A rental firm hires out delivery robots to restaurants, chemists and grocers. It needs a four-wheeled, battery-driven robot that carries an order along the pavement to the customer and opens only for that customer. The hirers' staff are untrained and hurried. They will drive it off kerbs, lean on it, spill food in it and hose it down.

The firm's depot must get a flat robot back to work within minutes, clean the hold, and change worn or broken parts with hand tools. The robot must see all round and show people that it has noticed them. A bystander must be able to stop it by hand, and staff must be able to reach an order when the power is dead.

The maker builds small electric vehicles. It has machining, sheet metal, welding, coating, printing and assembly of its own, and regular suppliers of castings, forgings, mouldings, extrusions, stampings, gears, rubber and circuit boards.

| Need | Target or limit |
|---|---|
| Volume | 300 a year |
| Payload | 25 kg |
| Hold | 60 litres; takes a flat 420 mm square pizza box |
| Top speed | 8 km/h |
| Work on one charge | 12 h |
| Length × width, wheels in any position | 1,100 × 800 mm at most |
| Warning flag's top | 1,150 mm at least |
| Empty mass | 90 kg at most |
| Footway for turning end for end | 1.2 m wide |
| Uneven ground | one wheel 100 mm above the plane of the others, all four touching |
| One axle dropping off a kerb | 150 mm, no lasting damage |
| Slope, loaded, driven and parked | 20% |
| Stop from top speed, loaded, power lost | 1.5 m on the level, 2.5 m down 1 in 8 |
| Weather | IP66 for hold and electrics; −20 to +40 °C |
| Force on a trapped finger, with reversal | 150 N (ISO 14120) |

---

### What the pavement asks

I carry 70 kg as the nominal mass, but size drives and brakes for 80 kg plus 25 kg of cargo. That puts 105 × 9.81 / 4 = 257 N on each wheel. A 20% slope pulls back with 105 × 9.81 × sin 11.3° = 202 N. On 245 mm tyres this is 6.2 Nm a wheel, and rolling adds about 1 Nm.

The hardest case is one axle dropping off a 150 mm kerb. I take 2.5 kN at each of its wheels, ten times the static load. This is an estimate, still to be tested.

### Turning round in 1.2 m

Car-like steering fails at once. With a 670 mm wheelbase and 45° of lock, the outer rear wheel alone runs at a radius of 0.67 + 0.33 = 1.0 m.

Skid steering drags four tyres sideways: 4 × 0.8 × 257 N × 0.335 m = 276 Nm. Even with the wheels spread to the 800 mm limit, four hubs at 25 Nm peak give only 302 Nm, and every turn wears the tyres.

So each wheel swings on a 100 mm arm about its own kingpin. One actuator a side turns its two arms in opposite senses, through a crank and two tie rods. Sixty degrees of swing points the axles at the robot's middle, and it spins in about 1.05 m.

While the hubs roll as they swing, only the tyre's patch twists: about 0.8 × 257 N × 20 mm = 4 Nm a wheel, so 8 Nm an actuator, against 25 Nm rated. Dragging two locked wheels would take 41 Nm, above the 40 Nm peak. A 60 Nm clutch yields to kerb blows, and lugs on the beam then stop the arm before the tyre rubs.

### Four wheels on broken ground

Springs soft enough to let a wheel rise 100 mm for half its load would have a rate of 1.3 N/mm. The cargo alone would then sink the body by 47 mm. Instead, each side has a rigid beam rocking ±6.5° on a 30 mm trunnion. A balance bar makes the two beams rock oppositely, so the body keeps their mean.

In the kerb case each drop link, 110 mm from the trunnion, carries 2.5 × 335 / 110 = 7.6 kN. Its two 12 mm shoulder screws see 7,600 × 10 / 170 mm³ = 450 MPa, so they are hardened steel. The 20 × 35 mm bar is 7075 and sees about 175 MPa beside its bore.

The beam is an A356 sand casting with cored legs, closed against twist. I estimate 150 MPa at its worst places against 165 MPa of T6 yield strength, which is thin. The stress has to be worked out, and the walls thickened to suit.

### A hub that stops without current

Gearless hub motors need no drive shafts through the swinging arms. They give 8 Nm continuously, above the 7.2 Nm that the slope asks.

A spring-applied brake inside each stator gives another 8 Nm: 220 N × 4 faces × 30.5 mm × 0.3. Four make 32 Nm, or 261 N at the ground, which holds 105 kg on 26%.

The fixed axle is 17 mm with an 8 mm bore for the lead. At its clamping flat, just inside the arm's face, a kerb drop bends it with 2,500 N × 41 mm, which is about 280 MPa. Quenched and tempered 420 stainless bears that.

### A hold that seals and comes out

A roller shutter has a joint at every slat; a hinged lid closes on one sponge ring. The moulded PP bin is 520 × 464 mm at its mouth and 293 mm deep. It is wider than the rim's 454 × 429 mm opening, so spills stay inside it. It leaves through the tail after the rear cap, and rinses in place through a bung.

A worm gearmotor of 12 Nm peak lifts the lid, whose weight asks about 4 Nm, through a parallelogram link. A bolt locks it. With no current, the battery's key opens the way to a pull that draws this bolt.

### A shift's energy

Two modules hold 2 × 47 V × 14 Ah = 1,316 Wh, which at 110 W lasts 12.0 h. Refilling that in a quarter of an hour would take over 5 kW, so the pack slides out to the right instead. A 5 A wireless receiver tops it up between orders.

### Processes for 300 a year

- **Frame:** 2.5 and 4 mm 5052 sheet, laser cut, bent and welded. Two keels are dowelled to a milled block before welding, so the block sets the trunnions.
- **Hubs:** 1,200 a year justify gravity dies. Arms are sand cast, like the beams.
- **Skins:** moulded ASA, mostly 3.5 mm thick, with 0.6° or more of draft on their deep walls. They stand sun and knocks, and most are replaced singly. The lid is changed whole. Two M4 screws hold the battery's hatch from outside, as screws from within would be reached only by opening the bonded pack, which no depot should do. With the hatch off, the lock still holds the pack.
- **Levers, cranks and links:** laser-cut plate with reamed or drilled holes.

### Bought units and leads

Wheel motors and brakes are bought as open kits, which the hubs seal. Actuators, drivers, computer, lidar, cameras and cells are bought sealed. All peaks together draw about 63 A, under a 70 A fuse. A mushroom switch on the hood breaks the 24 V that holds contactor and brakes.

Hub leads leave through the axles, run in clips along the beams, and pass the keels through grommets of 34 mm bore. Their 28 mm plugs pass too, so a front hub comes off with its lead. A rear lead runs over the pivot block, where only 27 mm are free, so its plug must be taken off first. The depot can't do that in minutes: the block must be lowered or the plug made slimmer.

### Building and mending

The welded frame takes the electrics and nose first. The balance bar follows, then each side's complete running gear, then rim and lid, battery and covers. A worn tyre is levered over the hub's outer flange with the motor shut. Ball studs and a few screws hold the end caps and side panels.

### Check against the brief

- **Volume:** met; every process suits 300 a year.
- **Payload, 25 kg:** met in the drive and brake sums above.
- **Hold:** met, 69 litres. A 420 mm box has 4.5 mm a side, and goes in under the open lid's leaning edge.
- **Speed:** met, 18.5 rad/s × 0.1225 m = 2.27 m/s, or 8.2 km/h.
- **12 h:** to be tested with new cells, and missed with cold or aged ones, for which the sum leaves no reserve. The modules must grow by what cells lose at −20 °C and with age; this has to be worked out, and costs mass and room.
- **Length and width:** met, 915 × 659 mm straight and about 1,005 × 725 mm at the worst steering angles.
- **Flag:** met, 1,298 mm.
- **Mass:** to be weighed; 70 kg nominal, 80 kg in the sums.
- **Turning:** met, 1.05 m.
- **Uneven ground:** met. 4 × 335 × sin 6.5° = 152 mm, and 117 mm when a rear wheel is steered behind the body, where ramps stop the beam at 5°.
- **Kerb drop:** to be tested; the beam's margin is the weak point, and the belly pan's end passes the kerb's edge by only about 6 mm, less what the tyres squash, so it may scrape. The pan's ends must be reshaped for that squash, once it is worked out.
- **Slope:** met, driven and parked.
- **Stopping:** to be tested. The sums give 1.0 m on the level and 2.0 m down 1 in 8, and each tenth of a second that the brakes take to close adds 0.23 m or more.
- **IP66 and temperature:** to be tested. The outer skin drains; the seals are at the hold, the board's box and each unit. Varnish alone would not keep a jet's water off the eyes' boards behind their window, so 2.5 mm of clear epoxy covers both faces and the lead's root. Only 10 mm of bare laminate is left at the edges, for the screws.
- **Trapped finger:** missed near the hinge, the rest to be tested. I estimate 100 N at 50 mm from the hinge, and it rises closer in, past 150 N within 100 × 50 / 150 = 33 mm. A spring must carry part of the lid's weight; its size has to be worked out, as it also takes force from the seal.
- **Seeing and being noticed:** a 360° lidar, four cameras, six ultrasonic sensors and two eyes are in the model; blind spots near the body aren't worked out yet.
- **Opening only for the customer:** a bolt locks the lid, but how the customer is recognised isn't shown and must be settled.
- **Leaning:** 70 × 9.81 × 245 / 650 = 259 N at the top edge tips it, empty and with wheels swung to spin; how hard staff lean must be measured.

Two further weaknesses stay open. Without springs, only the tyres soften a blow; what reaches the electronics needs a sum. And a loaded robot will not climb a square 150 mm kerb: its peak thrust is 25 / 0.1225 = 204 N a wheel, under the 257 N that each carries. The firm must still say whether its routes have dropped kerbs.

The model that follows doesn't have the larger modules, the lid's spring, a stronger beam, a reshaped pan and room for the rear plugs yet. All hold up its release.

design.py (build123d, millimetres) builds the pieces and their assembly, and ends with product, the parts list, where each made piece names the folder of its shop programs. Its other words: bodies: what moves as one, the first standing still; joins: how the copies of a body hold; joints: a tree, each at 0 in the pose drawn; stops: copies that meet at the end of a range; loops: pins that close a linkage; rolls: how it runs on the floor; cables: drawn only; order: each copy with the way it comes from, and how far; show: about six seconds of the product at work; along: threaded on before the wire is fixed; bends: pressed aside as the other moves; carries: the load of its use; yearly: how many are made in a year; spec: the ratings, loads, sizes and flows of such a product; drives: what moves each axis; tools: tool points with their payload; tolerances: datums, sizes and fits that matter, by piece. Part 1 of 5:

FILE: design.py
"""Four-wheeled sidewalk delivery robot. x forward, y left, z up; millimetres and degrees."""
import functools
import math

from build123d import *


BASE = (Align.CENTER, Align.CENTER, Align.MIN)
BOTH = (1, -1)
UP, DOWN, FORE, AFT, LEFT, RIGHT = (0, 0, 1), (0, 0, -1), (1, 0, 0), (-1, 0, 0), (0, 1, 0), (0, -1, 0)
PITCH = {3: 0.5, 4: 0.7, 5: 0.8, 6: 1, 8: 1.25, 10: 1.5, 12: 1.75}  # ISO 261 coarse
CLEAR = {3: 3.4, 4: 4.5, 5: 5.5, 6: 6.6, 8: 9, 10: 10.5}  # ISO 273
CLINCH_HOLE, STANDOFF_D = 5.4, {3: 4.2, 4: 7.1, 5: 7.1}
DRIVER_WAY, LEAD_IN, THREAD_SPARE, SUNK_HEAD = 10, 0.5, 3, 2.24  # an ISO 10642 head is so many diameters across
PRESS, BOND = 0.02, 0.1  # on the diameter: seats of bearings and dowels are tight by the first, bonded seats loose by the second
JOURNAL_PRESS, HOUSING_PRESS, HOT_PRESS, SLIP, SEAL_PRESS = 0.01, 0.015, 0.04, 0.05, 0.2  # k5 journals; N7 seats; the stator, tight at 85 C; clamped seats; rubber seals
JOURNAL_PLAY, DOWEL_PLAY = 0.02, 0.03  # g6 journals for inner rings that stand still; the second hole of a dowel

# Wheels and hub motors; z runs outward along the axle from the tyre's middle
KING_X, KING_Y, ARM_REACH = 335, 195, 100
TYRE_R, TYRE_HALF, SHOULDER_R = 122.5, 30, 96
TYRE_HOLES, HOLE_RINGS = 40, ((103, 9), (88, 8))
RIM_R, RIM_HALF, FLANGE_R, FLANGE_Z = 76, 23, 80, 27
TYRE_GRIP = 1  # stretch and bead squeeze hold about 170 Nm
CAN_R, MAGNET_R, AIR_GAP, STACK = 68, 62, 0.5, (-16, 9)
FLOOR_Z, DISH_Z, BOSS_R, SPIGOT_R, SPIGOT_Z = 19, 24, 26, 48, 31
HUB_BEARING, COVER_BEARING, HUB_BEARINGS_Z = (17, 40, 12), (20, 42, 12), (-27, 9)  # 6203 and 6004
HUB_SEAL, HUB_SEAL_Z = (20, 30, 7), -35
COVER_Z, COVER_SPIGOT_Z, O_RING_Z, O_RING_ROOT, O_GROOVE = -28, -17, -20, 66.4, 2.65
COVER_SCREWS, COVER_SCREW_R, RIBS, RIB_H, COVER_RIB_R = 6, 72, 6, 2.5, 36
CAP_R, CAP_Z, CAP_WALL, DIMPLE_R, CAP_SEAT_Z = 52, 34.5, 2.5, 12, 29
DISH_SCREW_R, DISH_SCREW_ANGLES, COVER_DISC_R, COVER_DISC_H = 61, (0, 120, 240), 63, 2
AXLE_END, AXLE_BORE, AXLE_BUNG, AXLE_COLLAR, AXLE_PILOT, STATOR_SEAT, STATOR_Z = -67, 8, (6.5, 8.4, 12), 24, (4, 8), 22, -6
AXLE_FLAT, STATOR_FLAT, LEAD_Z, LEAD_HOLE, LEAD_SLEEVE, YOKE_R = 6, 10, -10.5, 7.8, (6.6, 8, 7.5), 38
STATOR_HUB, SPOKE_Z, SPOKE_T, SPOKE_ANGLES = (32, 11), -12.5, 5, (30, 150, 270)
BRAKE_D, BRAKE_H, BRAKE_SCREW_R, BRAKE_HEX, BRAKE_PLAY = 74, 23, 30, 47.4, 0.6
BRAKE_DISC, BRAKE_DISCS_Z, BRAKE_THROAT = (66, 1.5), (9.5, 12.2), 56

# Arms and kingpins; y runs outward from the kingpin
ARM_FOOT, ARM_UNDER, ARM_TOP = 117, 170.5, 239
ARM_ROWS = ((ARM_FOOT, 10, 62, 31), (145, -8, 63, 33), (172, -38, 63, 39), (200, -43, 63, 43), (224, -43, 61, 43), (ARM_TOP, -41, 50, 41))  # z, inner y, outer y, half width
ARM_FULLNESS, LEG_Y, LEG_RELIEF = 2.3, 33, 13
CLAMP_Y, CLAMP_X, CLAMP, ARM_FACE_Y, ARM_FACE_D, AXLE_LEAD_IN = 48, 17, (54, 22, 10), 60.5, 26, 0.3
ARM_POCKET, ARM_POCKET_Y, ARM_POCKET_Z = 44, 35, 205  # behind the wheel
KING_BEARING, KING_SEAL, KING_LIP = (25, 52, 15), (32, 45, 7), 36  # 7205
SEAL_Z, BEARING_Z, SPACER_H = 174, 181, 14
BARREL_RING, BARREL_CHAMFER = (51.5, 1.5), 2  # an O-ring that the lever crushes into the bore's chamfer
UPPER_BEARING_Z = BEARING_Z + KING_BEARING[2] + SPACER_H
KING_NUT_Z = UPPER_BEARING_Z + KING_BEARING[2]
KING_HEAD, KING_TOP, KING_PRESS, KING_BORE = (34, 4), 235, 0.05, (16, 80)
LEVER_R, LEVER_T, LEVER_SKEW, LEVER_DISC, LEVER_SCREW_R = 75, 6, 8, 41, 32.5
LEVER_SCREWS = [(LEVER_SCREW_R * math.cos(a), LEVER_SCREW_R * math.sin(a)) for a in map(math.radians, range(45, 360, 90))]
STEER_DOWEL, LEVER_DOWELS, DOWEL_ROOM = (5, 16), [(s * LEVER_SCREW_R, 0) for s in BOTH], 1

# Rocking beams and steering, as on the left side
BEAM_Z, BEAM_TOP, EYE_R, EYE_SEAT = 138, 168, 29, 140
LEG_ROOT, LEG_HALF, CHANNEL_X, CHANNEL_L, CHANNEL_HALF, CHANNEL_ROOF = (60, 135), 21, 215, 150, 15, 5.5
CHANNEL_FLOOR, PORTS, FLOOR_HOLE = 9, ((160, (24, 13, 6)), (274, (18, 15, 7))), 66  # a port's x and size
SPINE_IN, SPINE_OUT, KNEE_X, RIDGE_FOOT, TIE_X = 76, ((88, 136), (36, 108)), 140, 270, (215, 274)  # the spine's inner face at the hub, and two points of its outer face
FLOOR_EDGE, FLOOR_STOCK = ((84, 128), (52, 150), (45, 220)), 2  # of the shelf under the steering drive
LEAD_CLIPS_X, LEAD_CLIP, HUB_LEAD = (175, 245), (10, 8, 9, 6.7), 6.5  # the clip is across and wide, its foot long and across its barbs
PIVOT_Z, HUB_Y, HUB_HALF, HUB_TOP, ROCK = 172, (60, 104), 28, 196, 6.5
CROWN_Y, CROWN_TOP = 85, 202  # the hub stands higher over its inner bush, where the crank doesn't pass
BUSH, BUSH_FLANGE = (30, 34, 16), (42, 2)  # ISO 3547 flanged bush
TRUNNION_PLAY, TRUNNION_BORE, TRUNNION_END, END_PLAY, LOCK_Y, LOCK_GROOVE = 0.06, 16, 2, 0.2, 27, (24, 8.3)
STEER_Y, STEER_Z, STEER_D, STEER_H, STEER_SCREW_R, CRANK_SCREW_R = 175, 150, 120, 53, 50, 18
STEER_SCREWS = [(STEER_SCREW_R * math.cos(a), STEER_Y + STEER_SCREW_R * math.sin(a)) for a in map(math.radians, range(45, 360, 90))]
CRANK_T, CRANK_PINS, CRANK_HOLE, STEER_RANGE = 10, (LEVER_SKEW - 90, 119), (22, 42), (-60, 30)  # the hole is across and from the middle
ARM_STOPS = {1: (-63, 33), -1: (-33.4, 64.6)}  # of the long rod's arm (1) and the short rod's: both meet their lugs 3 degrees beyond the crank's range
STOP_LUG = ((-9, 5), (2.5, 19), (2.5, 34), (-13, 34), (-24, 20))  # as cast, before and along its milled face
ROD_Z, BALL_W, ROD_END_L, ROD_GRIP = 222, 14, 43, 17  # ISO 12240-4 rod end M10
# One axle that drops off a kerb of 150 puts up to 7.6 kN into each drop link. The stresses given for the linkage are at this load.
LUG_X, LUG_Y, LUG_Z, LUG_FACE, LINK_L, LINK_W = 110, 91, 153, 24, 45, 20
LINK_EYE, LINK_BALL_R, LINK_NECK, LINK_PIN, LINK_THREAD = (32, 12), 11.1, 16, (12, 50), (10, 16)  # ISO 7379 screws, which see 450 MPa of 1080
BAR_Z, BAR_HALF, BAR_T, BAR_H = LUG_Z + LINK_L, LUG_Y - LINK_W, 20, 35
BAR_BUSH, BAR_FLANGE, BAR_PIN, BAR_THREAD = (16, 18, 21.8), (24, 2), (16, 60), (12, 18)  # this ISO 7379 screw sees 450 MPa of 1080
BLOCK_X, BLOCK_Z = (BAR_T / 2 + BAR_FLANGE[1] - LUG_X, 52), (142, 220)
BLOCK_SCREWS = [(x, z) for x in (-86, 40) for z in (152, 210)]
BLOCK_DOWEL, BLOCK_DOWELS = (8, 20), [(-86, 181), (22, 210)]
KEEL_ZONE, BLOCK_ZONE = 0.07, 0.03  # both dowels bear load and are round, so their holes lie in zones of these diameters
KEEL_DOWEL_HOLE = BLOCK_DOWEL[0] + KEEL_ZONE
BLOCK_WINDOWS = [((-49, 164.5), (54, 35)), ((34.5, 181), (25, 40)), ((-3, 204.5), (30, 21))]  # middle and size
BLOCK_POCKET, BLOCK_WEB, BLOCK_END_WINDOW, BLOCK_NOTCH, BLOCK_CORNER = ((-49, 181), (54, 68)), 28, ((0, 164.5), (56, 35)), ((BLOCK_X[1], 0), (56, 56)), 8

# Frame of 5052 sheet
SHEET, BEND_R, KEEL_T, KEEL_R = 2.5, 3, 4, 5
DECK_Z, DECK_X, DECK_END_Y = 300, (-420, 385), 205
DECK_TOP = DECK_Z + SHEET
WALL_Y, WALL_X, WALL_TOP, LEDGE_Y, LEDGE_SCREW_Y = 240, (-372, 345), 608.5, 266, 255
WALL_OUT = WALL_Y + SHEET
WALL_WINDOWS, WALL_PORT, PORT_D = [((-200, 455), (180, 230)), ((0, 455), (180, 230)), ((188, 495), (70, 160))], (170, 380), 30
DECK_WINDOWS = [((x, y), (100, width)) for x in (-58, 52) for y, width in ((-140, 110), (0, 80), (140, 110))] + [((-260, 0), (180, 80))]  # middle and size; the bin drains through the last
BULKHEAD_X, BULKHEAD_TOP, BULKHEAD_FLANGE, LINK_SLOT = 128, 592, ((190, 40), (150, 228)), ((162, 1.5), (39, 10))  # the flange's front edge; middle and size
RIB_Y, RIB_T, RIB_FOOT, RIB_KNEE = -10, 4, 146, 490  # its face toward the crank
SERVICE_WINDOWS = (((-140, 400), (170, 160)), ((145, 358), (160, 80)), ((28, 400), (44, 160)), ((125, 470), (110, 70)))  # middle and size
KEEL_Y, KEEL_X, KEEL_Z, KEEL_FLANGE_X, KEEL_CABLE = 54, 380, 146, 175, (151, 196)
KEEL_OUT, KEEL_HOLE, GROMMET_WALL, GROMMET_LIP = KEEL_Y + KEEL_T, 40, 3, 1.2
KEEL_WINDOW, KEEL_TABS_X, KEEL_TAB, TAB_PLAY = ((272, 230), (170, 96)), (190, 365), 16, 0.2
HULL_SCREWS = [(x, 30) for x in (205, 350)]
BAY_X, BAY_Y, BAY_Z, SOCKET_Y, SOCKET_TAB = 150, 266, 247, 235, 95
BAY_WINDOWS = [((0, y), (190, width)) for y, width in ((-145, 140), (0, 80), (138, 126))]  # middle and size
PAN_SECTION = ((190, 115), (251, 137), (276, 246.5))  # y, z of its middle line
PAN_T, PAN_FLAP_Y, PAN_SCREW = 2, 204, (232, 270)
NOSE_X, NOSE_BACK, NOSE_TOP, NOSE_FOOT, NOSE_LIP, NOSE_PLAY = 385, 235, 606, 355, 20, 0.3
NOSE_SCREWS, NOSE_FOOT_SCREW = [(x, 586) for x in (247, 322)], (367, 150)
BUMP, BUMP_TIP, BUMP_STUD, BUMPS = (25, 17), 10, (6, 10), [(i * 327, j * KING_Y) for i in BOTH for j in BOTH]
RAMP_T, RAMP_FROM, RAMP_OUTLINE = 15, 12, ((0, 0), (0, -13), (20, -23), (68, -27), (68, 0))  # from 12 degrees of steering; along the path and below the deck
RAMP_SCREWS, RAMP_THREAD = (20, 58), 14

# Covers
WALL, DRAFT, FINE_DRAFT, GAP = 3.5, 1, 0.6, 0.5
SKIRT_Z, TOP_Z, BODY_Y, SIDE_LEAN = 285, 650, 287, 2
CORNER_R, TOP_R, SKIRT_R = 70, 40, 15
END_X, END_LEAN, SEAM_X, SEAM_LEAN, CHIN = 435, {1: 6, -1: 1}, {1: 339, -1: 335}, {1: 6, -1: 0}, {1: 12, -1: DRAFT}  # front is 1, rear is -1
OPEN_X, OPEN_Y, OPEN_R = {1: 366, -1: 374}, 231, {1: 45, -1: 15}
LIP_X, LIP_Y = {1: 392, -1: 402}, 271
HATCH_TOP, HATCH_HALF, HATCH_SLANT, HATCH_GAP, APRON = 297, 180, 32, 2.5, ((232, SKIRT_Z), (152, 248))
LOCK, KEYHOLE_D = (42, 279), 21  # the lock's head stands flush in it
HATCH_GRIP, HATCH_RIB_Z = ((158, 198), 6), 286  # from and to, and how far the lip is cut back
LOCK_D, LOCK_FLATS, LOCK_L, LOCK_HEAD, LOCK_RING, LOCK_PLUG_D, LOCK_SQUARE = 16, 13.5, 12, (20, 25), (16, 21, 3), 10, 6
CAM_T, CAM_REACH, CAM_SLOT, CAM_PLAY = 3, 30, 64, 0.15
SIDE_CAMERA, LENS_D, MARKER, MARKER_SIZE = (277, 572), 19, (238, 619), (84, 8)
GRILLE, GRILLE_SIZE, GRILLE_PITCH, GRILLE_SLOT, GRILLE_SLANT = (270, 411), 64, 8.5, 4, 20
CREASE_X, CREASE_Z, CREASE_H, CREASE_DEPTH = (-175, 225), 585, 4, 1.5
BOSS_D, PILOT_D = 9, 3.5  # ST4.2 thread-forming screws
PANEL_BOSSES, PANEL_PEGS = [(x, z) for x in (-305, -100, 105) for z in (330, 580)], [(295, 530), (318, 360)]
FRONT_BOSSES, FRONT_PEGS = [(s * 183, 560) for s in BOTH], [(s * 150, 385) for s in BOTH]
PEG, PEG_HOLE, STUD_L, STUD_COLLAR, TAIL_SCREW, TAIL_PAD = (256, 555), 12, 12, 2, (-411, 150), (286, 290.5)
SONAR_Y, SONAR_Z, SONAR_D, SONAR_L = (-191, 0, 191), {1: 368, -1: 322}, 20, 22
BUMPER_X, BUMPER_Z, BUMPER_H = 439, 329, 28
VISOR_Y, VISOR_Z, VISOR_R, VISOR_LAP, VISOR_T, WINDOW_Y = 245, (400, 583), 25, 8, 3, 175
BUTTON_X, BUTTON_D, REAR_CAMERA, REAR_LENS_D = -392, 16, (-155, 628), 11
HOOD_X, HOOD_TOP, HOOD_R, COWL_R, SLOT_HALF, SLOT_TOP = 122, 716, 66, 28, 7.5, 674
HOOD_SCREWS_X, RIM_SCREWS_X = (160, 290), (-340, -130, 80)
STOP_AT, STOP_PAD_R = (325, 112, 702), (26, 19)  # on the hood, to the left of the turret and ahead of it
LIDAR_X, LIDAR_D, LIDAR_Z, LIDAR_TOP, LIDAR_CAP = 286, 100, 763, 851, 10
COLLAR_R, COLLAR_TOP, COLLAR_WALL = (64.5, 55), 768, 2.5
COLLAR_SEAL = (98.5, 4.5)  # squeezed a third, which takes up 1 mm of error in the post
POST_D, POST_WALL, SEAT_D, SEAT_T, SEAT_BORE, LIDAR_SCREW_R, FOOT_D, FOOT_T = 50, 3, 104, 10, 30, 39, 100, 4
LIDAR_SCREWS = [(LIDAR_SCREW_R * math.cos(a), LIDAR_SCREW_R * math.sin(a)) for a in map(math.radians, (0, 120, 240))]
LIDAR_DOWELS, LIDAR_DOWEL_D = [(0, s * LIDAR_SCREW_R) for s in BOTH], 4
HULL_X, HULL_Z, HULL_Y, HULL_STEP, HULL_WALL = (157, 400, 431), (143, DECK_Z - GAP), (85, 101), (388, SKIRT_Z - GAP), 3
FLAG_FOOT, FLAG_LEAN, POLE_D, POLE_L, FLAG_T = (183, 205, 668), 10, 5, 581, 1
FLAG_BALL_Z, FLAG_BALL_R, POLE_SINK = 13, 9, 5
FLAG_OUTLINE = ((-3, 436), (-3, POLE_L), (-43, 639), (-41, 612), (-119, 626), (-128, 501))  # across and along the pole
CLIPS_Z, CLIP_H = (471, POLE_L - 10), 20

# Lid, rim and cargo bin
RIM_T, RIM_TOP, RIM_LEDGE, RIM_BACK = 3, 649, 13, -418
LID_TOP, LID_T, LID_SKIN, LID_LINER, LID_GAP, LID_OPEN = 638, 20, 3, 2, 1.5, 85
HINGE_R, HINGE_GAP, HINGE_WALL, HINGE_BOSS_R = 16, 2.5, 2, 6.5  # the nose fills the rim to its top edge, so no finger gets in behind the hinge
LID_UNDER, BOLT_Z = LID_TOP - LID_T, LID_TOP - LID_T / 2
HINGE = (HOOD_X - GAP - RIM_T - HINGE_GAP - HINGE_R, LID_UNDER + HINGE_R)
LID_X, LID_Y = (GAP + RIM_T + LID_GAP - OPEN_X[-1], HINGE[0] - HINGE_R - GAP), OPEN_Y - GAP - RIM_T - LID_GAP
LID_GRIP, LID_GRIP_REACH = (14, 60), 15  # a finger hold in the rear edge, behind the rim
SLAT_PITCH, SLAT_GROOVE = 15, (1.5, 0.5)
HINGE_HALF, HINGE_TONGUE, HINGE_PIN, HINGE_BUSH_D = LID_Y - LID_SKIN - GAP, 48, (8, 50), 12  # a puller grips the pin's free end
HINGE_EAR, EAR_PLAY, EAR_WINDOW, EAR_KERB = 21, 0.2, (24, 5), 2  # the ear's width and its play on the bush; the rim's window for it
LID_LEVER_R, LID_LEVER_ANGLE, LID_LEVER_T, LID_LINK_T, LID_PIN_D = 40, 65, 6, 3, 6
LID_LEVER_W, LID_LEVER_BOW, LID_LEVER_FOOT = 14, 3, (20, 75, 45)  # the foot's radius, and the degrees that it wraps behind and ahead
LID_STOP, LID_HORN = LID_OPEN + 3, (29, 38)  # at the stop the horn's two edges stand so far ahead of the hinge line
LID_MOTOR, LID_GEARBOX, LID_SHAFT_D, LID_SQUARE = (160, 528), (51, 40, 62), 14, 10
LID_MOTOR_SCREWS = [(LID_MOTOR[0] + i * 18, LID_MOTOR[1] + j * 20) for i in BOTH for j in BOTH]
LATCH_Y, BOLT_D, BOLT_THROW, SEAL_T, SEAL_W, DRAIN_D, DRAINS_X, SILL_H = 70, 8, 12, 9, 7, 8, (-320, 80), 6
LATCH_SCREWS = [(-397, LATCH_Y + s * 17) for s in BOTH]
LID_SWITCH, LID_SWITCH_AT, LID_SWITCH_SCREW, LID_MAGNET = (12, 28, 22), (-382, 120), 9, (10, 5)
RELEASE_AT, RELEASE, RELEASE_SCREW, RELEASE_PULL, RELEASE_BAR_Z = (-40, 328), (36, 26, 24), 12, (6, 8, 44), 303  # over the pack's mouth; the pull's stem, bar and length
REAR_CAMERA_SCREWS = [(-400, REAR_CAMERA[0] + s * 7) for s in BOTH]
BIN, BIN_WALL, BIN_R, BIN_X, BIN_GAP = (520, 464), 2.5, 25, -145.5, 6.5
BIN_LIP, BIN_DRAIN, BIN_DRAIN_D = (12, 6.5), (-200, 0), 16  # the lip at the ends and at the sides
BIN_LIFT, BIN_SLOPE, BIN_LAND, BIN_FOOT_Y, BIN_FOOT_T = 4, 40, 5.5, 188, 3  # it slides in 1.5 under its seal, and rises over the last 10 mm
BIN_REST_X, BIN_REST_W, BIN_STEP_X = 101, 30, -384  # the edges that its front and rear feet ride over
BIN_SCREW_Y, BIN_SCREW_Z, BIN_STANDOFF, THUMB_SCREW = 110, 565, 14, (5, 8, 20)  # thread, length and head

# Battery and electrics
RUNNER, PAD, PAD_X, PADS_Y, BUFFER, BUFFER_X = (20, 1.5), (15, 40, 6), 122, (-210, 185), (15, 22), 80
PACK_X, PACK_Y, PACK_Z, PACK_T, PACK_LID_T, PACK_TRAVEL = 140, (-262, 215), (BAY_Z + SHEET + RUNNER[1], 293), 1.5, 1, 520
HATCH_BOSSES, PLUG_Z, PLUG_SCREW_X = [(x, 272) for x in (-100, 100)], 272, 27
HATCH_SEAT = (9, 286.5)  # the flat seats of the hatch's screws: across, and from the robot's middle
RAIL_T, RAIL_Z, RAIL_Y, RAIL_PLAY, RAIL_LEAD, RAIL_SCREWS_Y = 12, 259.5, (-255, 210), 0.5, (3, 20), (-150, 150)
CELL_BLOCK, CELL_BLOCKS_Y, BMS_Y = (268, 142, 42), (-155, 5), 130  # two nested layers of cells at 19.5 pitch, in 2.5 of potting
SOCKETS_X, DRIVE_SOCKET_Y, PANEL_HOLE, PANEL_PLAY = (175, 213), 33, 16.2, 0.2
DRIVE_SOCKET, DRIVE_PLUG = (23, 20, 26, 22), (28, 78, 10)  # M23 on an M20 shank: thread, shank, flange and length; the plug is across, long and screwed on
STEER_SOCKET, STEER_LEAD_PLUG = (12, 16, 20, 14), (20, 55, 8)  # M12 on an M16 shank, likewise
DRIVER, DRIVER_AT, DRIVER_SCREW = (150, 97, 31), (268, 165), 62
CONTACTOR_AT, FUSE_AT, BRANCH_AT, FUSE_BLOCK_AT, FOOT_SCREW = (166, 130), (166, 203), (166, -130), (166, -200), 24
CHOPPER, CHOPPER_AT, CHOPPER_SCREW = (100, 60, 28), (286, 482), 42
COMPUTER, COMPUTER_AT = (60, 170, 130), (125, 470)
COMPUTER_SCREWS = [(COMPUTER_AT[0] + y, COMPUTER_AT[1] + z) for y in (-70, 70) for z in (-50, 50)]
PCB_T, POWER_BOARD, POWER_AT, POWER_LIFT = 1.6, (100, 160), 295, 10
POWER_PLUGS = {"right bus": (-20, -72), "latch": (-41, -56), "lid": (-41, -34), "stop": (-41, -14), "coil": (-41, 14), "computer": (-41, 34), "supply": (-41, 58), "left bus": (-20, 72),
               "right marker": (2, -72), "button": (24, -72), "right brakes": (42, -60), "right eye": (42, -40), "front sonars": (42, -23), "left eye": (42, 40), "left brakes": (42, 60),
               "rear sonars": (24, 72), "left marker": (2, 72)}
BOX_ROOM, BOX_H, BOX_WALL, BOX_R, BOX_FLANGE, BOX_SCREW, BOX_SEAL, BOX_FOOT = (106, 166), 62, 2.5, 6, (117, 198, 3), (44, 93), (5, 3), (9, 2)
ENTRY, ENTRY_WINDOW, ENTRY_SCREW, ENTRY_PITCH = (58, 148, 17), (36, 112), (16, 65), (20, 12)  # for a 24-pole cut-out
EYE_BOARD, EYE_Y, EYE_Z, EYE_LIFT, BOARD_EDGE = (120, 120), 95, 480, 6, 5
EYE_RESIN = (100, 100, 2.5)  # on each face of an eye board, inside its screws
FRONT_CAMERA_Z, CAMERA_SIZE, CAMERA_SCREW, SPEAKER_SCREW = 558, (30, 22), 11, 25
ANTENNA_AT, CHARGER, CHARGER_Z = (285, -140), (170, 14), 470


def tan(angle):
    return math.tan(math.radians(angle))


def polar(radius, angle):
    return Vector(radius * math.cos(math.radians(angle)), radius * math.sin(math.radians(angle)))


def on(point, outward):
    """A place whose z points out of a face."""
    return Location(Plane(point, z_dir=outward))


def at_y(y):
    """The plane at y, drawn in x and z; it extrudes toward -y."""
    return Plane.XZ.offset(-y)


def tapped(d, depth):
    """A blind thread, and the tap drill's hole three pitches further."""
    Hole(d / 2, depth)
    Hole(round(d - PITCH[d], 1) / 2, depth + 3 * PITCH[d])


def shoulder_seat(d, depth, thread):
    """A reamed seat for a shoulder screw, so that the shoulder takes the bending and not the thread behind it."""
    CounterSinkHole(d / 2, d / 2 + LEAD_IN, depth, 90)
    tapped(thread[0], depth + thread[1] + THREAD_SPARE)


def lathe_section(points):
    """The half section (radius, z) of a round piece."""
    with BuildSketch(Plane.XZ) as section:
        Polygon(*points, align=None)
    return section.sketch


def ring_profile(bore, outside, height, edge=LEAD_IN):
    a, b = bore / 2, outside / 2
    return [(a + edge, 0), (b - edge, 0), (b, edge), (b, height - edge), (b - edge, height), (a + edge, height), (a, height - edge), (a, edge)]


def bent(plane, line, t=SHEET, r=BEND_R):
    """The section of a sheet whose middle follows line, with bends of inner radius r."""
    with BuildSketch(plane) as section:
        for side in (Side.LEFT, Side.RIGHT):
            with BuildLine():
                FilletPolyline(*line, radius=r + t / 2)
                offset(amount=t / 2, side=side)
            make_face()
    return section.sketch


def corners(x, y):
    return [(i * x, j * y) for i in BOTH for j in BOTH]


def windows(plane, spots, radius):
    """Rounded windows, each given by its middle and size."""
    with BuildSketch(plane) as sketch:
        for middle, size in spots:
            with Locations(middle):
                RectangleRounded(*size, radius)
    return sketch.sketch


def board_holes(size):
    """At the corners, and midway along a long board."""
    return [(i * (size[0] / 2 - BOARD_EDGE), j * (size[1] / 2 - BOARD_EDGE)) for i in BOTH for j in (BOTH if size[1] < 150 else (1, 0, -1))]


# ---------------------------------------------------------------- wheel

def make_tyre():
    """Airless tyre with two staggered rings of holes. A worn one is levered over the outer flange, which stretches it 7%; the motor stays shut."""
    bead = RIM_HALF + TYRE_GRIP
    with BuildPart() as tyre:
        with BuildSketch(Plane.XZ):
            with BuildLine():
                side = [(SHOULDER_R, TYRE_HALF), (FLANGE_R + GAP, FLANGE_Z), (FLANGE_R + GAP, bead), (RIM_R - TYRE_GRIP, bead)]
                Polyline(*side, *((r, -z) for r, z in reversed(side)))
                tread = Spline((SHOULDER_R, TYRE_HALF), (TYRE_R - 8, 21), (TYRE_R, 0), tangents=((1, 0), (0, -1)))
                mirror(tread, Plane.XZ)
            make_face()
        revolve()
        for row, (radius, d) in enumerate(HOLE_RINGS):
            with PolarLocations(radius, TYRE_HOLES, start_angle=row * 180 / TYRE_HOLES):
                Cylinder(d / 2, 3 * TYRE_HALF, mode=Mode.SUBTRACT)
    return tyre.part


def hub_ribs(floor, height, reach):
    """Radial ribs with draft that stand on a floor, down from it if height is negative."""
    with BuildPart() as ribs:
        with BuildSketch(Plane.XY.offset(floor)):
            with PolarLocations((BOSS_R - 3 + reach) / 2, RIBS, start_angle=180 / RIBS):
                Rectangle(reach - BOSS_R + 3, 4.5)
        extrude(amount=abs(height), dir=(0, 0, math.copysign(1, height)), taper=5)
    return ribs.part


def boss_flats():
    """What six flats with draft take off the bearing's boss; they drive the brake's discs."""
    root = Plane.XY.offset(FLOOR_Z - RIB_H - GAP)
    with BuildPart() as flats:
        with BuildSketch(root):
            Circle(BOSS_R + 2)
        extrude(amount=10, dir=DOWN)
        with BuildSketch(root):
            RegularPolygon(BRAKE_HEX / 2, 6, major_radius=False)
        extrude(amount=10, dir=DOWN, taper=1.5, mode=Mode.SUBTRACT)
    return flats.part


DISH_SCREWS = [polar(DISH_SCREW_R, angle) + (0, 0, DISH_Z) for angle in DISH_SCREW_ANGLES]
SHELL_FACE = [(BOSS_R - 12, CAP_SEAT_Z), (BOSS_R - 4, CAP_SEAT_Z), (BOSS_R, DISH_Z), (SPIGOT_R - 7, DISH_Z), (SPIGOT_R - 6, SPIGOT_Z), (SPIGOT_R - 0.3, SPIGOT_Z), (SPIGOT_R, DISH_Z), (CAN_R, DISH_Z), (RIM_R - 2, FLANGE_Z)]
SHELL_ROOM = [(CAN_R - 2.5, STACK[1]), (CAN_R - 3, FLOOR_Z - 2), (CAN_R - 5, FLOOR_Z), (BOSS_R + 2.5, FLOOR_Z), (BOSS_R + 0.5, FLOOR_Z - 2), (BOSS_R, STACK[1])]
SHELL_RIM = [(RIM_R - LEAD_IN, -RIM_HALF), (RIM_R, LEAD_IN - RIM_HALF), (RIM_R, RIM_HALF), (FLANGE_R, RIM_HALF)]
SHELL_CAN = [(CAN_R + LEAD_IN, -RIM_HALF), (CAN_R, 1 - RIM_HALF), (CAN_R, STACK[1])]
HUB_SEAT_R, COVER_SEAT_R = ((size[1] - HOUSING_PRESS) / 2 for size in (HUB_BEARING, COVER_BEARING))  # for bearings with C3 play; retaining compound keeps their outer rings fast when the hub is hot
SHELL_SEAT_END = HUB_BEARINGS_Z[1] + HUB_BEARING[2]
SHELL_SEAT = [(HUB_SEAT_R + LEAD_IN, STACK[1]), (HUB_SEAT_R, STACK[1] + LEAD_IN), (HUB_SEAT_R, SHELL_SEAT_END), (17, SHELL_SEAT_END), (17, SHELL_SEAT_END + 1.5), (2.5, SHELL_SEAT_END + 1.5)]


def make_hub_shell():
    """Rim, magnet can and outer bearing seat in one casting. Three threads in its dish take the jig that leads the stator in; screws with sealing thread lock close them and the cap's thread."""
    with BuildPart() as shell:
        revolve(lathe_section([(2.5, CAP_SEAT_Z), *SHELL_FACE, (FLANGE_R - 1, FLANGE_Z), (FLANGE_R, FLANGE_Z - 1), *SHELL_RIM[::-1], *SHELL_CAN, *SHELL_ROOM, *SHELL_SEAT]))
        add(hub_ribs(FLOOR_Z, -RIB_H, CAN_R))
        add(boss_flats(), mode=Mode.SUBTRACT)
        with Locations(*DISH_SCREWS):
            Hole(2, DISH_Z - FLOOR_Z)
        with Locations(on((0, 0, -RIM_HALF), DOWN)):
            with PolarLocations(COVER_SCREW_R, COVER_SCREWS):
                tapped(4, 10)
    return shell.part


COVER_DISC_Z, COVER_FLOOR_Z = COVER_Z - COVER_DISC_H, -RIM_HALF - 1 - COVER_DISC_H
COVER_FACE = [(COVER_DISC_R + COVER_DISC_H, COVER_Z), (COVER_DISC_R, COVER_DISC_Z), (BOSS_R + 2, COVER_DISC_Z), (BOSS_R, COVER_DISC_Z - 1.5), (BOSS_R - 0.5, HUB_SEAL_Z)]
COVER_SEAT_Z = HUB_BEARINGS_Z[0] + COVER_BEARING[2]
COVER_ROOM = [(BOSS_R - 0.5, COVER_SEAT_Z), (BOSS_R, COVER_FLOOR_Z + 2), (BOSS_R + 2, COVER_FLOOR_Z), (CAN_R - 9, COVER_FLOOR_Z), (CAN_R - 7, COVER_FLOOR_Z + 2), (CAN_R - 6, COVER_SPIGOT_Z)]
COVER_SPIGOT = [(CAN_R - 0.03 - LEAD_IN, COVER_SPIGOT_Z), (CAN_R - 0.03, COVER_SPIGOT_Z - LEAD_IN), (CAN_R - 0.03, -RIM_HALF), (FLANGE_R, -RIM_HALF)]
COVER_BORE = [(COVER_SEAT_R + LEAD_IN, COVER_SEAT_Z), (COVER_SEAT_R, COVER_SEAT_Z - LEAD_IN), (COVER_SEAT_R, HUB_BEARINGS_Z[0]), (HUB_SEAL[1] / 2, HUB_BEARINGS_Z[0]), (HUB_SEAL[1] / 2, HUB_SEAL_Z)]


def make_motor_cover():
    """Inner side of the hub: holds bearing, shaft seal and O-ring, and clamps the tyre's bead."""
    with BuildPart() as cover:
        revolve(lathe_section([*COVER_BORE[::-1], *COVER_ROOM, *COVER_SPIGOT, (FLANGE_R, COVER_Z + 1), (FLANGE_R - 1, COVER_Z), *COVER_FACE]))
        revolve(lathe_section([(r, O_RING_Z + s * O_GROOVE / 2) for r, s in ((O_RING_ROOT, 1), (CAN_R, 1), (CAN_R, -1), (O_RING_ROOT, -1))]), mode=Mode.SUBTRACT)
        add(hub_ribs(COVER_FLOOR_Z, RIB_H, COVER_RIB_R))
        with PolarLocations(COVER_SCREW_R, COVER_SCREWS):
            Hole(CLEAR[4] / 2)
    return cover.part


CAP_INSIDE = [(CAP_R - CAP_WALL, DISH_Z + GAP), (CAP_R - CAP_WALL - 0.3, CAP_Z - CAP_WALL), (DIMPLE_R + 3, CAP_Z - CAP_WALL), (DIMPLE_R, CAP_SEAT_Z), (CLEAR[5] / 2, CAP_SEAT_Z)]


def make_hub_cap():
    with BuildPart() as cap:
        revolve(lathe_section([*CAP_INSIDE, (CLEAR[5] / 2, CAP_SEAT_Z + CAP_WALL), (DIMPLE_R - 1.5, CAP_SEAT_Z + CAP_WALL), (DIMPLE_R + 1, CAP_Z), (CAP_R - 0.4, CAP_Z), (CAP_R, DISH_Z + GAP)]))
        fillet(cap.edges().group_by(Axis.Z)[-1].sort_by(SortBy.LENGTH)[-1], 2)
    return cap.part


AXLE_R, LAND_R = ((size[0] - JOURNAL_PLAY) / 2 for size in (HUB_BEARING, COVER_BEARING))
AXLE_SEAT_R, STATOR_R, AXLE_STEP, AXLE_SHOULDER = (HUB_BEARING[0] + SLIP) / 2, (STATOR_SEAT + HOT_PRESS) / 2, ARM_FACE_Y - ARM_REACH, STACK[1] - END_PLAY
AXLE_INBOARD = [(AXLE_R - LEAD_IN, AXLE_END), (AXLE_R, AXLE_END + LEAD_IN), (AXLE_R, AXLE_STEP), (LAND_R - LEAD_IN, AXLE_STEP), (LAND_R, AXLE_STEP + 2), (LAND_R, COVER_SEAT_Z), (AXLE_COLLAR / 2, COVER_SEAT_Z)]
AXLE_OUTBOARD = [(AXLE_COLLAR / 2, STATOR_Z), (STATOR_R, STATOR_Z), (STATOR_R, AXLE_SHOULDER - LEAD_IN), (STATOR_R - LEAD_IN, AXLE_SHOULDER), (AXLE_R, AXLE_SHOULDER), (AXLE_R, SHELL_SEAT_END - LEAD_IN),
                 (AXLE_R - LEAD_IN, SHELL_SEAT_END)]
AXLE_SLOT = (CLAMP_Y - ARM_REACH, CLAMP[1] + 0.2)  # middle and length of the clamping flat


def make_wheel_axle():
    """Fixed hollow axle; its flats take the torque of motor and brake. Both bearings slide on. The seal passes clear over the thin end, whose step stops on the arm."""
    with BuildPart() as axle:
        revolve(lathe_section([(0, AXLE_END), *AXLE_INBOARD, *AXLE_OUTBOARD, (0, SHELL_SEAT_END)]))
        with Locations((0, 0, SHELL_SEAT_END)):
            Hole(AXLE_PILOT[0] / 2, AXLE_PILOT[1])  # a pin of the jig comes through the cap's thread and keeps the stator off the magnets
        with Locations((0, 0, AXLE_END)):
            Cylinder(AXLE_BORE / 2, LEAD_Z + 4 - AXLE_END, align=BASE, mode=Mode.SUBTRACT)
        with Locations(on((0, AXLE_COLLAR / 2, LEAD_Z), LEFT)):
            Hole(LEAD_HOLE / 2, AXLE_COLLAR / 2)  # way for the lead's bare cores, which are fed in from the end
        with Locations((0, AXLE_FLAT + 5, AXLE_SLOT[0])):
            Box(30, 10, AXLE_SLOT[1], mode=Mode.SUBTRACT)
        with Locations((0, STATOR_FLAT + 5, STATOR_Z)):
            Box(30, 10, 20, align=BASE, mode=Mode.SUBTRACT)
    return axle.part


BRAKE_Z, BRAKE_SCREWS = SPOKE_Z + SPOKE_T, [polar(BRAKE_SCREW_R, angle) for angle in SPOKE_ANGLES]


def make_stator():
    """27 wound teeth on a ring and a spoked hub; Hall sensors and encoder head sit between the teeth."""
    teeth, yoke = 27, (YOKE_R, YOKE_R + 6)
    with BuildPart() as stator:
        with BuildSketch(Plane.XY.offset(STACK[0])):
            Circle(MAGNET_R - AIR_GAP)
            Circle(yoke[0], mode=Mode.SUBTRACT)
            with PolarLocations(MAGNET_R - 1, teeth, start_angle=180 / teeth):
                Rectangle(6, 2.5, mode=Mode.SUBTRACT)
        extrude(amount=STACK[1] - STACK[0])
        with BuildSketch(Plane.XY.offset(STACK[0] - 5)):
            with PolarLocations(yoke[1] + 6, teeth):
                Rectangle(13, 9)
        extrude(amount=STACK[1] - STACK[0] + 10)
        with BuildSketch(Plane.XY.offset(SPOKE_Z)):
            Circle(STATOR_HUB[0] / 2)
            Circle(AXLE_COLLAR / 2 + GAP, mode=Mode.SUBTRACT)
            with Locations((0, STATOR_HUB[0] / 2)):
                Rectangle(LEAD_HOLE + 2, STATOR_HUB[0], mode=Mode.SUBTRACT)
        extrude(amount=STATOR_Z - SPOKE_Z)  # a skirt over the axle's collar, notched for the lead
        with BuildSketch(Plane.XY.offset(SPOKE_Z)):
            with PolarLocations(26.5, len(SPOKE_ANGLES), start_angle=SPOKE_ANGLES[0]):
                Rectangle(26, 12)
            with Locations(*BRAKE_SCREWS):
                Circle(CLEAR[4] / 2, mode=Mode.SUBTRACT)
        extrude(amount=SPOKE_T)
        with BuildSketch(Plane.XY.offset(STATOR_Z)):
            Circle(STATOR_HUB[0] / 2)
            with BuildSketch(mode=Mode.SUBTRACT):
                Circle(STATOR_SEAT / 2)
                with Locations((0, STATOR_FLAT + 5)):
                    Rectangle(30, 10, mode=Mode.SUBTRACT)
        extrude(amount=STATOR_HUB[1])
    return stator.part


def make_wheel_brake():
    """Coil, springs and plates, inside the stator's ring and piloted on its hub. Without current 220 N grip four faces at a radius of 30.5, which gives 8 Nm at a friction of 0.3."""
    bore, throat, top = (STATOR_HUB[0] + BOND) / 2, BRAKE_THROAT / 2, BRAKE_Z + BRAKE_H
    with BuildPart() as brake:
        revolve(lathe_section([(bore, BRAKE_Z), (BRAKE_D / 2, BRAKE_Z), (BRAKE_D / 2, top), (throat, top), (throat, STACK[1] - 1), (bore, STACK[1] - 1)]))
        with Locations(*((0, 0, z + BRAKE_DISC[1] / 2) for z in BRAKE_DISCS_Z)):
            Cylinder(BRAKE_DISC[0] / 2 + GAP, BRAKE_DISC[1] + 0.2, mode=Mode.SUBTRACT)
        with Locations(*(on(p + (0, 0, BRAKE_Z), DOWN) for p in BRAKE_SCREWS)):
            Hole(2, 7)
    return brake.part


def make_brake_disc():
    with BuildPart() as disc:
        with BuildSketch():
            Circle(BRAKE_DISC[0] / 2)
            RegularPolygon((BRAKE_HEX + BRAKE_PLAY) / 2, 6, major_radius=False, mode=Mode.SUBTRACT)
        extrude(amount=BRAKE_DISC[1])
    return disc.part


def make_magnet_ring():
    """Steel ring with 30 magnets. It is bonded into the shell, which would grow away from a press fit when hot."""
    with BuildPart() as ring:
        with BuildSketch(Plane.XY.offset(STACK[0])):
            Circle(CAN_R - BOND / 2)
            Circle(MAGNET_R, mode=Mode.SUBTRACT)
            with PolarLocations(MAGNET_R + 1, 30):
                Rectangle(4, 1.2, mode=Mode.SUBTRACT)
        extrude(amount=STACK[1] - STACK[0])
    return ring.part


# ---------------------------------------------------------------- arm and kingpin

def arm_body(rows=ARM_ROWS):
    """The casting's outside: a horn that flows from the kingpin's barrel down to the axle."""
    def full(value):
        return math.copysign(abs(round(value, 9)) ** (2 / ARM_FULLNESS), value)

    with BuildPart() as relief:
        with BuildSketch(Plane.XY.offset(ARM_FOOT - 20)):
            Polygon((0, LEG_Y), (60, LEG_Y + 60 * tan(LEG_RELIEF)), (60, -60), (-60, -60), (-60, LEG_Y + 60 * tan(LEG_RELIEF)), align=None)
        extrude(amount=100)
        with BuildSketch(Plane.XZ):
            Polygon((0, ARM_UNDER), (70, ARM_UNDER + 70 * tan(2)), (70, 0), (-70, 0), (-70, ARM_UNDER + 70 * tan(2)), align=None)
        extrude(amount=80, both=True, mode=Mode.INTERSECT)
    with BuildPart() as horn:
        for z, inner, outer, half in rows:
            with BuildSketch(Plane.XY.offset(z)):
                with BuildLine():
                    turns = [math.radians(a) for a in range(-90, 270, 30)]
                    Spline(*((half * full(math.cos(a)), (inner + outer) / 2 + (outer - inner) / 2 * full(math.sin(a))) for a in turns), periodic=True)
                make_face()
        loft()
        add(relief.part, mode=Mode.SUBTRACT)
    return horn.part


LEVER_DOWEL_SINK, CRANK_DOWEL_SINK, BLOCK_DOWEL_SINK = STEER_DOWEL[1] - LEVER_T, STEER_DOWEL[1] / 2, BLOCK_DOWEL[1] - KEEL_T


def make_arm():
    with BuildPart() as arm:
        add(arm_body())
        seat, seal = (KING_BEARING[1] - PRESS) / 2, KING_SEAL[1] / 2
        revolve(lathe_section([(0, ARM_TOP + 1), (seat + BARREL_CHAMFER + 1, ARM_TOP + 1), (seat, ARM_TOP - BARREL_CHAMFER), (seat, BEARING_Z), (seal, BEARING_Z), (seal, SEAL_Z), (KING_LIP / 2, SEAL_Z), (KING_LIP / 2, ARM_UNDER - 1), (0, ARM_UNDER - 1)]), mode=Mode.SUBTRACT)
        with Locations(*((x, y, ARM_TOP) for x, y in LEVER_SCREWS)):
            tapped(5, 12)
        with Locations(*((x, y, ARM_TOP) for x, y in LEVER_DOWELS)):
            Hole((STEER_DOWEL[0] - PRESS) / 2, LEVER_DOWEL_SINK + DOWEL_ROOM)
        with Locations(on((0, ARM_FACE_Y, TYRE_R), LEFT)):
            Cylinder(ARM_FACE_D / 2, 5, align=BASE, mode=Mode.SUBTRACT)
            CounterSinkHole(AXLE_SEAT_R, AXLE_SEAT_R + AXLE_LEAD_IN, ARM_FACE_Y - LEG_Y + 2, 90)
        with Locations(on((0, ARM_POCKET_Y, ARM_POCKET_Z), LEFT)):
            Cylinder(ARM_POCKET / 2, 40, align=BASE, mode=Mode.SUBTRACT)
        with Locations(*(on((s * CLAMP_X, CLAMP_Y, ARM_FOOT), DOWN) for s in BOTH)):
            tapped(8, 19)
    return arm.part


def make_axle_clamp():
    with BuildPart() as clamp:
        with BuildSketch():
            RectangleRounded(CLAMP[0], CLAMP[1], 6)
            with Locations((CLAMP_X, 0), (-CLAMP_X, 0)):
                Circle(CLEAR[8] / 2, mode=Mode.SUBTRACT)
        extrude(amount=CLAMP[2])
    return clamp.part


KING_R = KING_BEARING[0] / 2
JOURNAL_R = KING_R + JOURNAL_PRESS / 2

KING_PROFILE = [(KING_HEAD[0] / 2 - LEAD_IN, EYE_SEAT - KING_HEAD[1]), (KING_HEAD[0] / 2, EYE_SEAT - KING_HEAD[1] + LEAD_IN), (KING_HEAD[0] / 2, EYE_SEAT), (KING_R + KING_PRESS / 2, EYE_SEAT), (KING_R + KING_PRESS / 2, BEAM_TOP - 2),
                (JOURNAL_R, BEAM_TOP - 1), (JOURNAL_R, KING_NUT_Z - 2), (KING_R, KING_NUT_Z), (KING_R, KING_TOP - 1.2), (KING_R - 1.2, KING_TOP)]
KING_RELIEF = (KING_NUT_Z - 2, 3, KING_R - 1.1)  # start, width and root of the thread's relief


def make_kingpin():
    """Pressed up through the beam's eye; M25 x 1.5 for a KM5 lock nut."""
    start, width, root = KING_RELIEF
    with BuildPart() as pin:
        revolve(lathe_section([(0, KING_PROFILE[0][1]), *KING_PROFILE, (0, KING_TOP)]))
        revolve(lathe_section([(root, start), (KING_R + 1, start), (KING_R + 1, start + width), (root, start + width)]), mode=Mode.SUBTRACT)
        with Locations(on((0, 0, KING_PROFILE[0][1]), DOWN)):
            Hole(KING_BORE[0] / 2, KING_BORE[1])
    return pin.part


SEAL_SLEEVE = (KING_BEARING[0] + 0.1, KING_SEAL[0], BEARING_Z - BEAM_TOP)
INNER_SPACER = (KING_BEARING[0] + 0.1, 31, SPACER_H)
OUTER_SPACER = (KING_SEAL[1], KING_BEARING[1] - 0.1, SPACER_H)
ROD_SPACER = (10.2, 15, ARM_TOP - ROD_Z - BALL_W / 2)


def make_spacer(size):
    with BuildPart() as spacer:
        revolve(lathe_section(ring_profile(*size, 0.3)))
    return spacer.part


LEVER_PIN = polar(LEVER_R, LEVER_SKEW - 90)


def make_steering_lever():
    """Caps the arm, clamps its outer bearing rings and takes the tie rod. A dowel and a diamond pin clock it and carry the torque."""
    with BuildPart() as lever:
        with BuildSketch() as outline:
            add(link_outline(LEVER_DISC, 13, LEVER_R), rotation=LEVER_SKEW - 90)
            with Locations(*LEVER_SCREWS):
                Circle(3, mode=Mode.SUBTRACT)
            with Locations(*LEVER_DOWELS):
                Circle((STEER_DOWEL[0] + DOWEL_PLAY) / 2, mode=Mode.SUBTRACT)
            with Locations(LEVER_PIN):
                Circle(5.1, mode=Mode.SUBTRACT)
        extrude(outline.sketch, amount=LEVER_T)
    return lever.part


def link_outline(first, second, length):
    """Two circles, at the origin and along x, joined by their tangents."""
    turn = math.degrees(math.acos((first - second) / length))
    end = Vector(length, 0)
    with BuildSketch() as outline:
        with BuildLine():
            ThreePointArc(polar(first, turn), (-first, 0), polar(first, -turn))
            ThreePointArc(end + polar(second, turn), (length + second, 0), end + polar(second, -turn))
            for s in BOTH:
                Line(polar(first, s * turn), end + polar(second, s * turn))
        make_face()
    return outline.sketch


# ---------------------------------------------------------------- rocking beam, steering and balance bar

LEG_ANGLE = math.degrees(math.atan2(KING_Y - LEG_ROOT[1], KING_X - LEG_ROOT[0]))


def on_leg(x, across=0):
    """A point of the beam's front leg: at x on its middle line, moved outward by across."""
    return Vector(x, LEG_ROOT[1] + (x - LEG_ROOT[0]) * tan(LEG_ANGLE)) + polar(across, LEG_ANGLE + 90)


def ridge_z(x):
    """The height of legs and spine, which rise from the eyes to the hub as their bending moment does."""
    return BEAM_TOP + (HUB_TOP - BEAM_TOP) * max(0, RIDGE_FOOT - x) / (RIDGE_FOOT - HUB_HALF)


def under_ridge(drop=0):
    half = [*((x, ridge_z(x) - drop) for x in (HUB_HALF, RIDGE_FOOT, KING_X + EYE_R)), (KING_X + EYE_R, BEAM_Z)]
    with BuildPart() as room:
        with BuildSketch(Plane.XZ):
            Polygon(*((-x, z) for x, z in half), *reversed(half), align=None)
        extrude(amount=KING_Y + 2 * EYE_R, dir=LEFT)
    return room.part


def beam_channels(prints=0):
    """The hollow of each leg, a closed box against the wheel's twist, and the two ports that its core stands in."""
    def outline(z, shapes):
        with BuildSketch(Plane.XY.offset(z)) as sketch:
            for x, size in shapes:
                with Locations(*(Pos(s * x, on_leg(x).Y) * Rot(0, 0, s * LEG_ANGLE) for s in BOTH)):
                    RectangleRounded(*size)
        return sketch.sketch

    hollow, ports = outline(BEAM_Z + CHANNEL_FLOOR, [(CHANNEL_X, (CHANNEL_L, 2 * CHANNEL_HALF, 10))]), outline(BEAM_Z, PORTS)
    with BuildPart() as channels:
        extrude(hollow, amount=HUB_TOP - BEAM_Z, taper=2)
        add(under_ridge(CHANNEL_ROOF), mode=Mode.INTERSECT)
        extrude(ports, amount=CHANNEL_FLOOR)
        if prints:
            extrude(ports, amount=prints, dir=DOWN, taper=5)
    return channels.part


def stop_place(end, angle, way):
    """Where the arm's leg lies at a stop that it meets turning left (1) or right (-1): x points into the leg, y along its flat."""
    return Pos(end * KING_X, KING_Y) * Rot(0, 0, angle + 90 - way * LEG_RELIEF) * Pos(LEG_Y * math.cos(math.radians(LEG_RELIEF)), 0)


STOP_FACES = [(stop_place(end, angle, way), way) for end, angles in ARM_STOPS.items() for angle, way in zip(angles, (-1, 1))]
STOP_STOCK, STOP_END = STOP_LUG[2]


def beam_plan(half):
    """An outline in the parting, from its front half."""
    half = [Vector(p) for p in half]
    with BuildSketch(Plane.XY.offset(BEAM_Z)) as plan:
        Polygon(*half, *(Vector(-p.X, p.Y) for p in reversed(half)), align=None)
        fillet([v for v in plan.vertices() if HUB_HALF < abs(v.X) < RIDGE_FOOT], 8)
    return plan.sketch


def beam_body(stock=0):
    """The casting, parted at its underside; stock lies on the faces that are machined. A deep spine runs from the hub toward each tyre, so the wheel's load hardly twists it."""
    root = on_leg(LUG_X + 14, -LEG_HALF)
    spine = beam_plan([(HUB_HALF - 2, SPINE_IN), root, on_leg(KING_X, -LEG_HALF), on_leg(KING_X, LEG_HALF), on_leg(KNEE_X, LEG_HALF), *SPINE_OUT])
    link_lugs = beam_plan([(HUB_HALF, LUG_Y - 2), (LUG_X + 15, LUG_Y - 2), root, on_leg(KNEE_X + 10, -LEG_HALF), on_leg(KNEE_X + 10), on_leg(LUG_X), (HUB_HALF, LUG_Y + 4)])
    shelf = beam_plan([(HUB_HALF, LUG_Y), *FLOOR_EDGE])
    with BuildPart() as beam:
        extrude(spine, amount=HUB_TOP - BEAM_Z, taper=1.5)
        add(under_ridge(), mode=Mode.INTERSECT)
        extrude(link_lugs, amount=BEAM_TOP - BEAM_Z, taper=1.5)
        extrude(shelf, amount=STEER_Z + FLOOR_STOCK - BEAM_Z, taper=2)
        with Locations(*((s * KING_X, KING_Y, BEAM_Z) for s in BOTH)):
            Cone(EYE_R, EYE_R - 1 - stock / 30, BEAM_TOP + stock - BEAM_Z, align=BASE)
        with BuildSketch(Plane.XY.offset(BEAM_Z)):
            with Locations((0, sum(HUB_Y) / 2)):
                RectangleRounded(2 * HUB_HALF + 2, HUB_Y[1] - HUB_Y[0] + 8, 4)
        extrude(amount=CROWN_TOP - BEAM_Z, taper=1.5)
        with BuildSketch(Plane.XY.offset(BEAM_Z)) as lugs:
            for face, way in STOP_FACES:
                with Locations(face):
                    Polygon(*[(x, way * y) for x, y in STOP_LUG][::way], align=None)
            fillet(lugs.vertices(), 3)
        extrude(amount=BEAM_TOP - BEAM_Z, taper=2)
        add(beam_channels(), mode=Mode.SUBTRACT)
        with Locations((0, STEER_Y, BEAM_Z)):
            Cone(FLOOR_HOLE / 2, FLOOR_HOLE / 2 + 1.5, BEAM_TOP - BEAM_Z, align=BASE, mode=Mode.SUBTRACT)
    return beam.part


TIE_HOLES = [(s * x, on_leg(x).Y, ridge_z(x - CLEAR[6] / 2)) for x in TIE_X for s in BOTH]
LEAD_Z_ON_LEG = (BEAM_Z + CHANNEL_FLOOR + BEAM_TOP - CHANNEL_ROOF) / 2
LEAD_CLIPS = [Plane((s * on_leg(x, -LEG_HALF).X, on_leg(x, -LEG_HALF).Y, LEAD_Z_ON_LEG), x_dir=UP, z_dir=polar(1, s * LEG_ANGLE - 90)) for x in LEAD_CLIPS_X for s in BOTH]
HUB_RECESS = (HUB_HALF + 12, 10)  # half width and corner radius of the cut behind the hub
LINK_SEAT, BAR_PIN_SEAT = LINK_PIN[1] - LINK_W - 0.1, BAR_PIN[1] - BAR_BUSH[2] - BAR_FLANGE[1] - END_PLAY


def make_beam():
    """Carries both kingpins of a side and their steering drive, and rocks on a trunnion. Two lugs at each eye stop the arm's leg, 4 degrees before the tyre would rub and 18 before the short rod's dead centre."""
    with BuildPart() as beam:
        add(beam_body())
        with Locations((0, STEER_Y, STEER_Z)):
            Cylinder(STEER_D / 2 + GAP, 60, align=BASE, mode=Mode.SUBTRACT)
        with BuildSketch(Plane.XY.offset(STEER_Z)):
            with Locations((0, HUB_Y[1] + 20)):
                RectangleRounded(2 * HUB_RECESS[0], 40, HUB_RECESS[1])
        extrude(amount=60, mode=Mode.SUBTRACT)
        with Locations((0, HUB_Y[0] - 10, PIVOT_Z)):
            Box(80, 20, 80, mode=Mode.SUBTRACT)
        with Locations((0, CROWN_Y + 20, HUB_TOP)):
            Box(80, 40, 10, align=BASE, mode=Mode.SUBTRACT)
        with Locations(on((0, HUB_Y[0], PIVOT_Z), RIGHT)):
            CounterSinkHole(BUSH[1] / 2, BUSH[1] / 2 + LEAD_IN, HUB_Y[1] - HUB_Y[0] + 1, 90)
        with Locations(*(on((s * LUG_X, LUG_Y, LUG_Z), RIGHT) for s in BOTH)):
            Cylinder(LUG_FACE / 2, 3, align=BASE, mode=Mode.SUBTRACT)
            shoulder_seat(LINK_PIN[0], LINK_SEAT, LINK_THREAD)  # 130 MPa at its mouth
        with Locations(*(face * Pos(STOP_STOCK, way * STOP_END / 2, BEAM_Z) for face, way in STOP_FACES)):
            Box(2 * STOP_STOCK, STOP_END + 2, BEAM_TOP - BEAM_Z, align=BASE, mode=Mode.SUBTRACT)
        with Locations(*(on((s * KING_X, KING_Y, BEAM_Z), DOWN) for s in BOTH)):
            CounterBoreHole(KING_R, KING_HEAD[0] / 2 + 1, EYE_SEAT - BEAM_Z)
        with Locations(*(on((x, y, BEAM_Z), DOWN) for x, y in STEER_SCREWS)):
            CounterBoreHole(CLEAR[6] / 2, 5.5, 6, 14)
        with Locations(*TIE_HOLES):
            Hole(CLEAR[6] / 2)  # they hold the casting for milling
        with Locations(*(clip.location for clip in LEAD_CLIPS)):
            Hole(CLEAR[6] / 2, LEAD_CLIP[2])
    return beam.part


TRUNNION_R = (BUSH[0] - TRUNNION_PLAY) / 2
TRUNNION_HEAD = HUB_Y[1] + BUSH_FLANGE[1] + END_PLAY
TRUNNION_PROFILE = [(TRUNNION_R - 1, TRUNNION_END), (TRUNNION_R, TRUNNION_END + 1), (TRUNNION_R, TRUNNION_HEAD), (19.5, TRUNNION_HEAD), (19.5, TRUNNION_HEAD + 3.5), (19, TRUNNION_HEAD + 4)]


def make_trunnion():
    """A set screw in its groove keeps it in the pivot block."""
    root, width = LOCK_GROOVE[0] / 2, LOCK_GROOVE[1] / 2
    with BuildPart() as pin:
        revolve(lathe_section([(TRUNNION_BORE / 2, TRUNNION_END), *TRUNNION_PROFILE, (TRUNNION_BORE / 2, TRUNNION_PROFILE[-1][1])]))
        revolve(lathe_section([(root, LOCK_Y - width), (20, LOCK_Y - width), (20, LOCK_Y + width), (root, LOCK_Y + width)]), mode=Mode.SUBTRACT)
    return pin.part


CRANK_SCREWS = [polar(CRANK_SCREW_R, a) for a in range(0, 360, 90)]
CRANK_PILOT, CRANK_DOWELS = 20, [polar(CRANK_SCREW_R, a) for a in (45, 225)]


def make_crank():
    """Its inner pin swings one arm with it, its outer pin the other arm against it. A dowel and a diamond pin, pressed into it, slide into the drive's flange and carry the torque."""
    with BuildPart() as crank:
        with BuildSketch() as outline:
            for angle in CRANK_PINS:
                add(link_outline(28, 12, LEVER_R), rotation=angle)
            with Locations(*(polar(CRANK_HOLE[1], angle) for angle in CRANK_PINS)):
                Circle(CRANK_HOLE[0] / 2, mode=Mode.SUBTRACT)
            Circle((CRANK_PILOT + GAP) / 2, mode=Mode.SUBTRACT)
        extrude(outline.sketch, amount=CRANK_T)
        with Locations(*CRANK_SCREWS):
            Hole(CLEAR[5] / 2)
        with Locations(*CRANK_DOWELS):
            Hole((STEER_DOWEL[0] - PRESS) / 2)
        with Locations(*(polar(LEVER_R, angle) for angle in CRANK_PINS)):
            Hole(5)
    return crank.part


ROD_PINS = [(Vector(0, STEER_Y, ROD_Z) + polar(LEVER_R, angle), Vector(s * KING_X, KING_Y, ROD_Z) + LEVER_PIN) for angle, s in zip(CRANK_PINS, BOTH)]
ROD_LENGTHS = [round((b - a).length - 2 * (ROD_END_L - ROD_GRIP)) for a, b in ROD_PINS]
ROD_THREAD = 30


def make_tie_rod(length):
    """M10 at both ends. Lever and crank are dowelled, so it is set to length on a jig; half a turn leaves a wheel 0.3 degrees off at most."""
    with BuildPart() as rod:
        Cylinder(5, length)
        chamfer(rod.edges().filter_by(GeomType.CIRCLE), 0.8)
    return rod.part


BLOCK_END_DEPTH = BLOCK_POCKET[0][0] - BLOCK_POCKET[1][0] / 2 + BLOCK_CORNER - BLOCK_X[0]
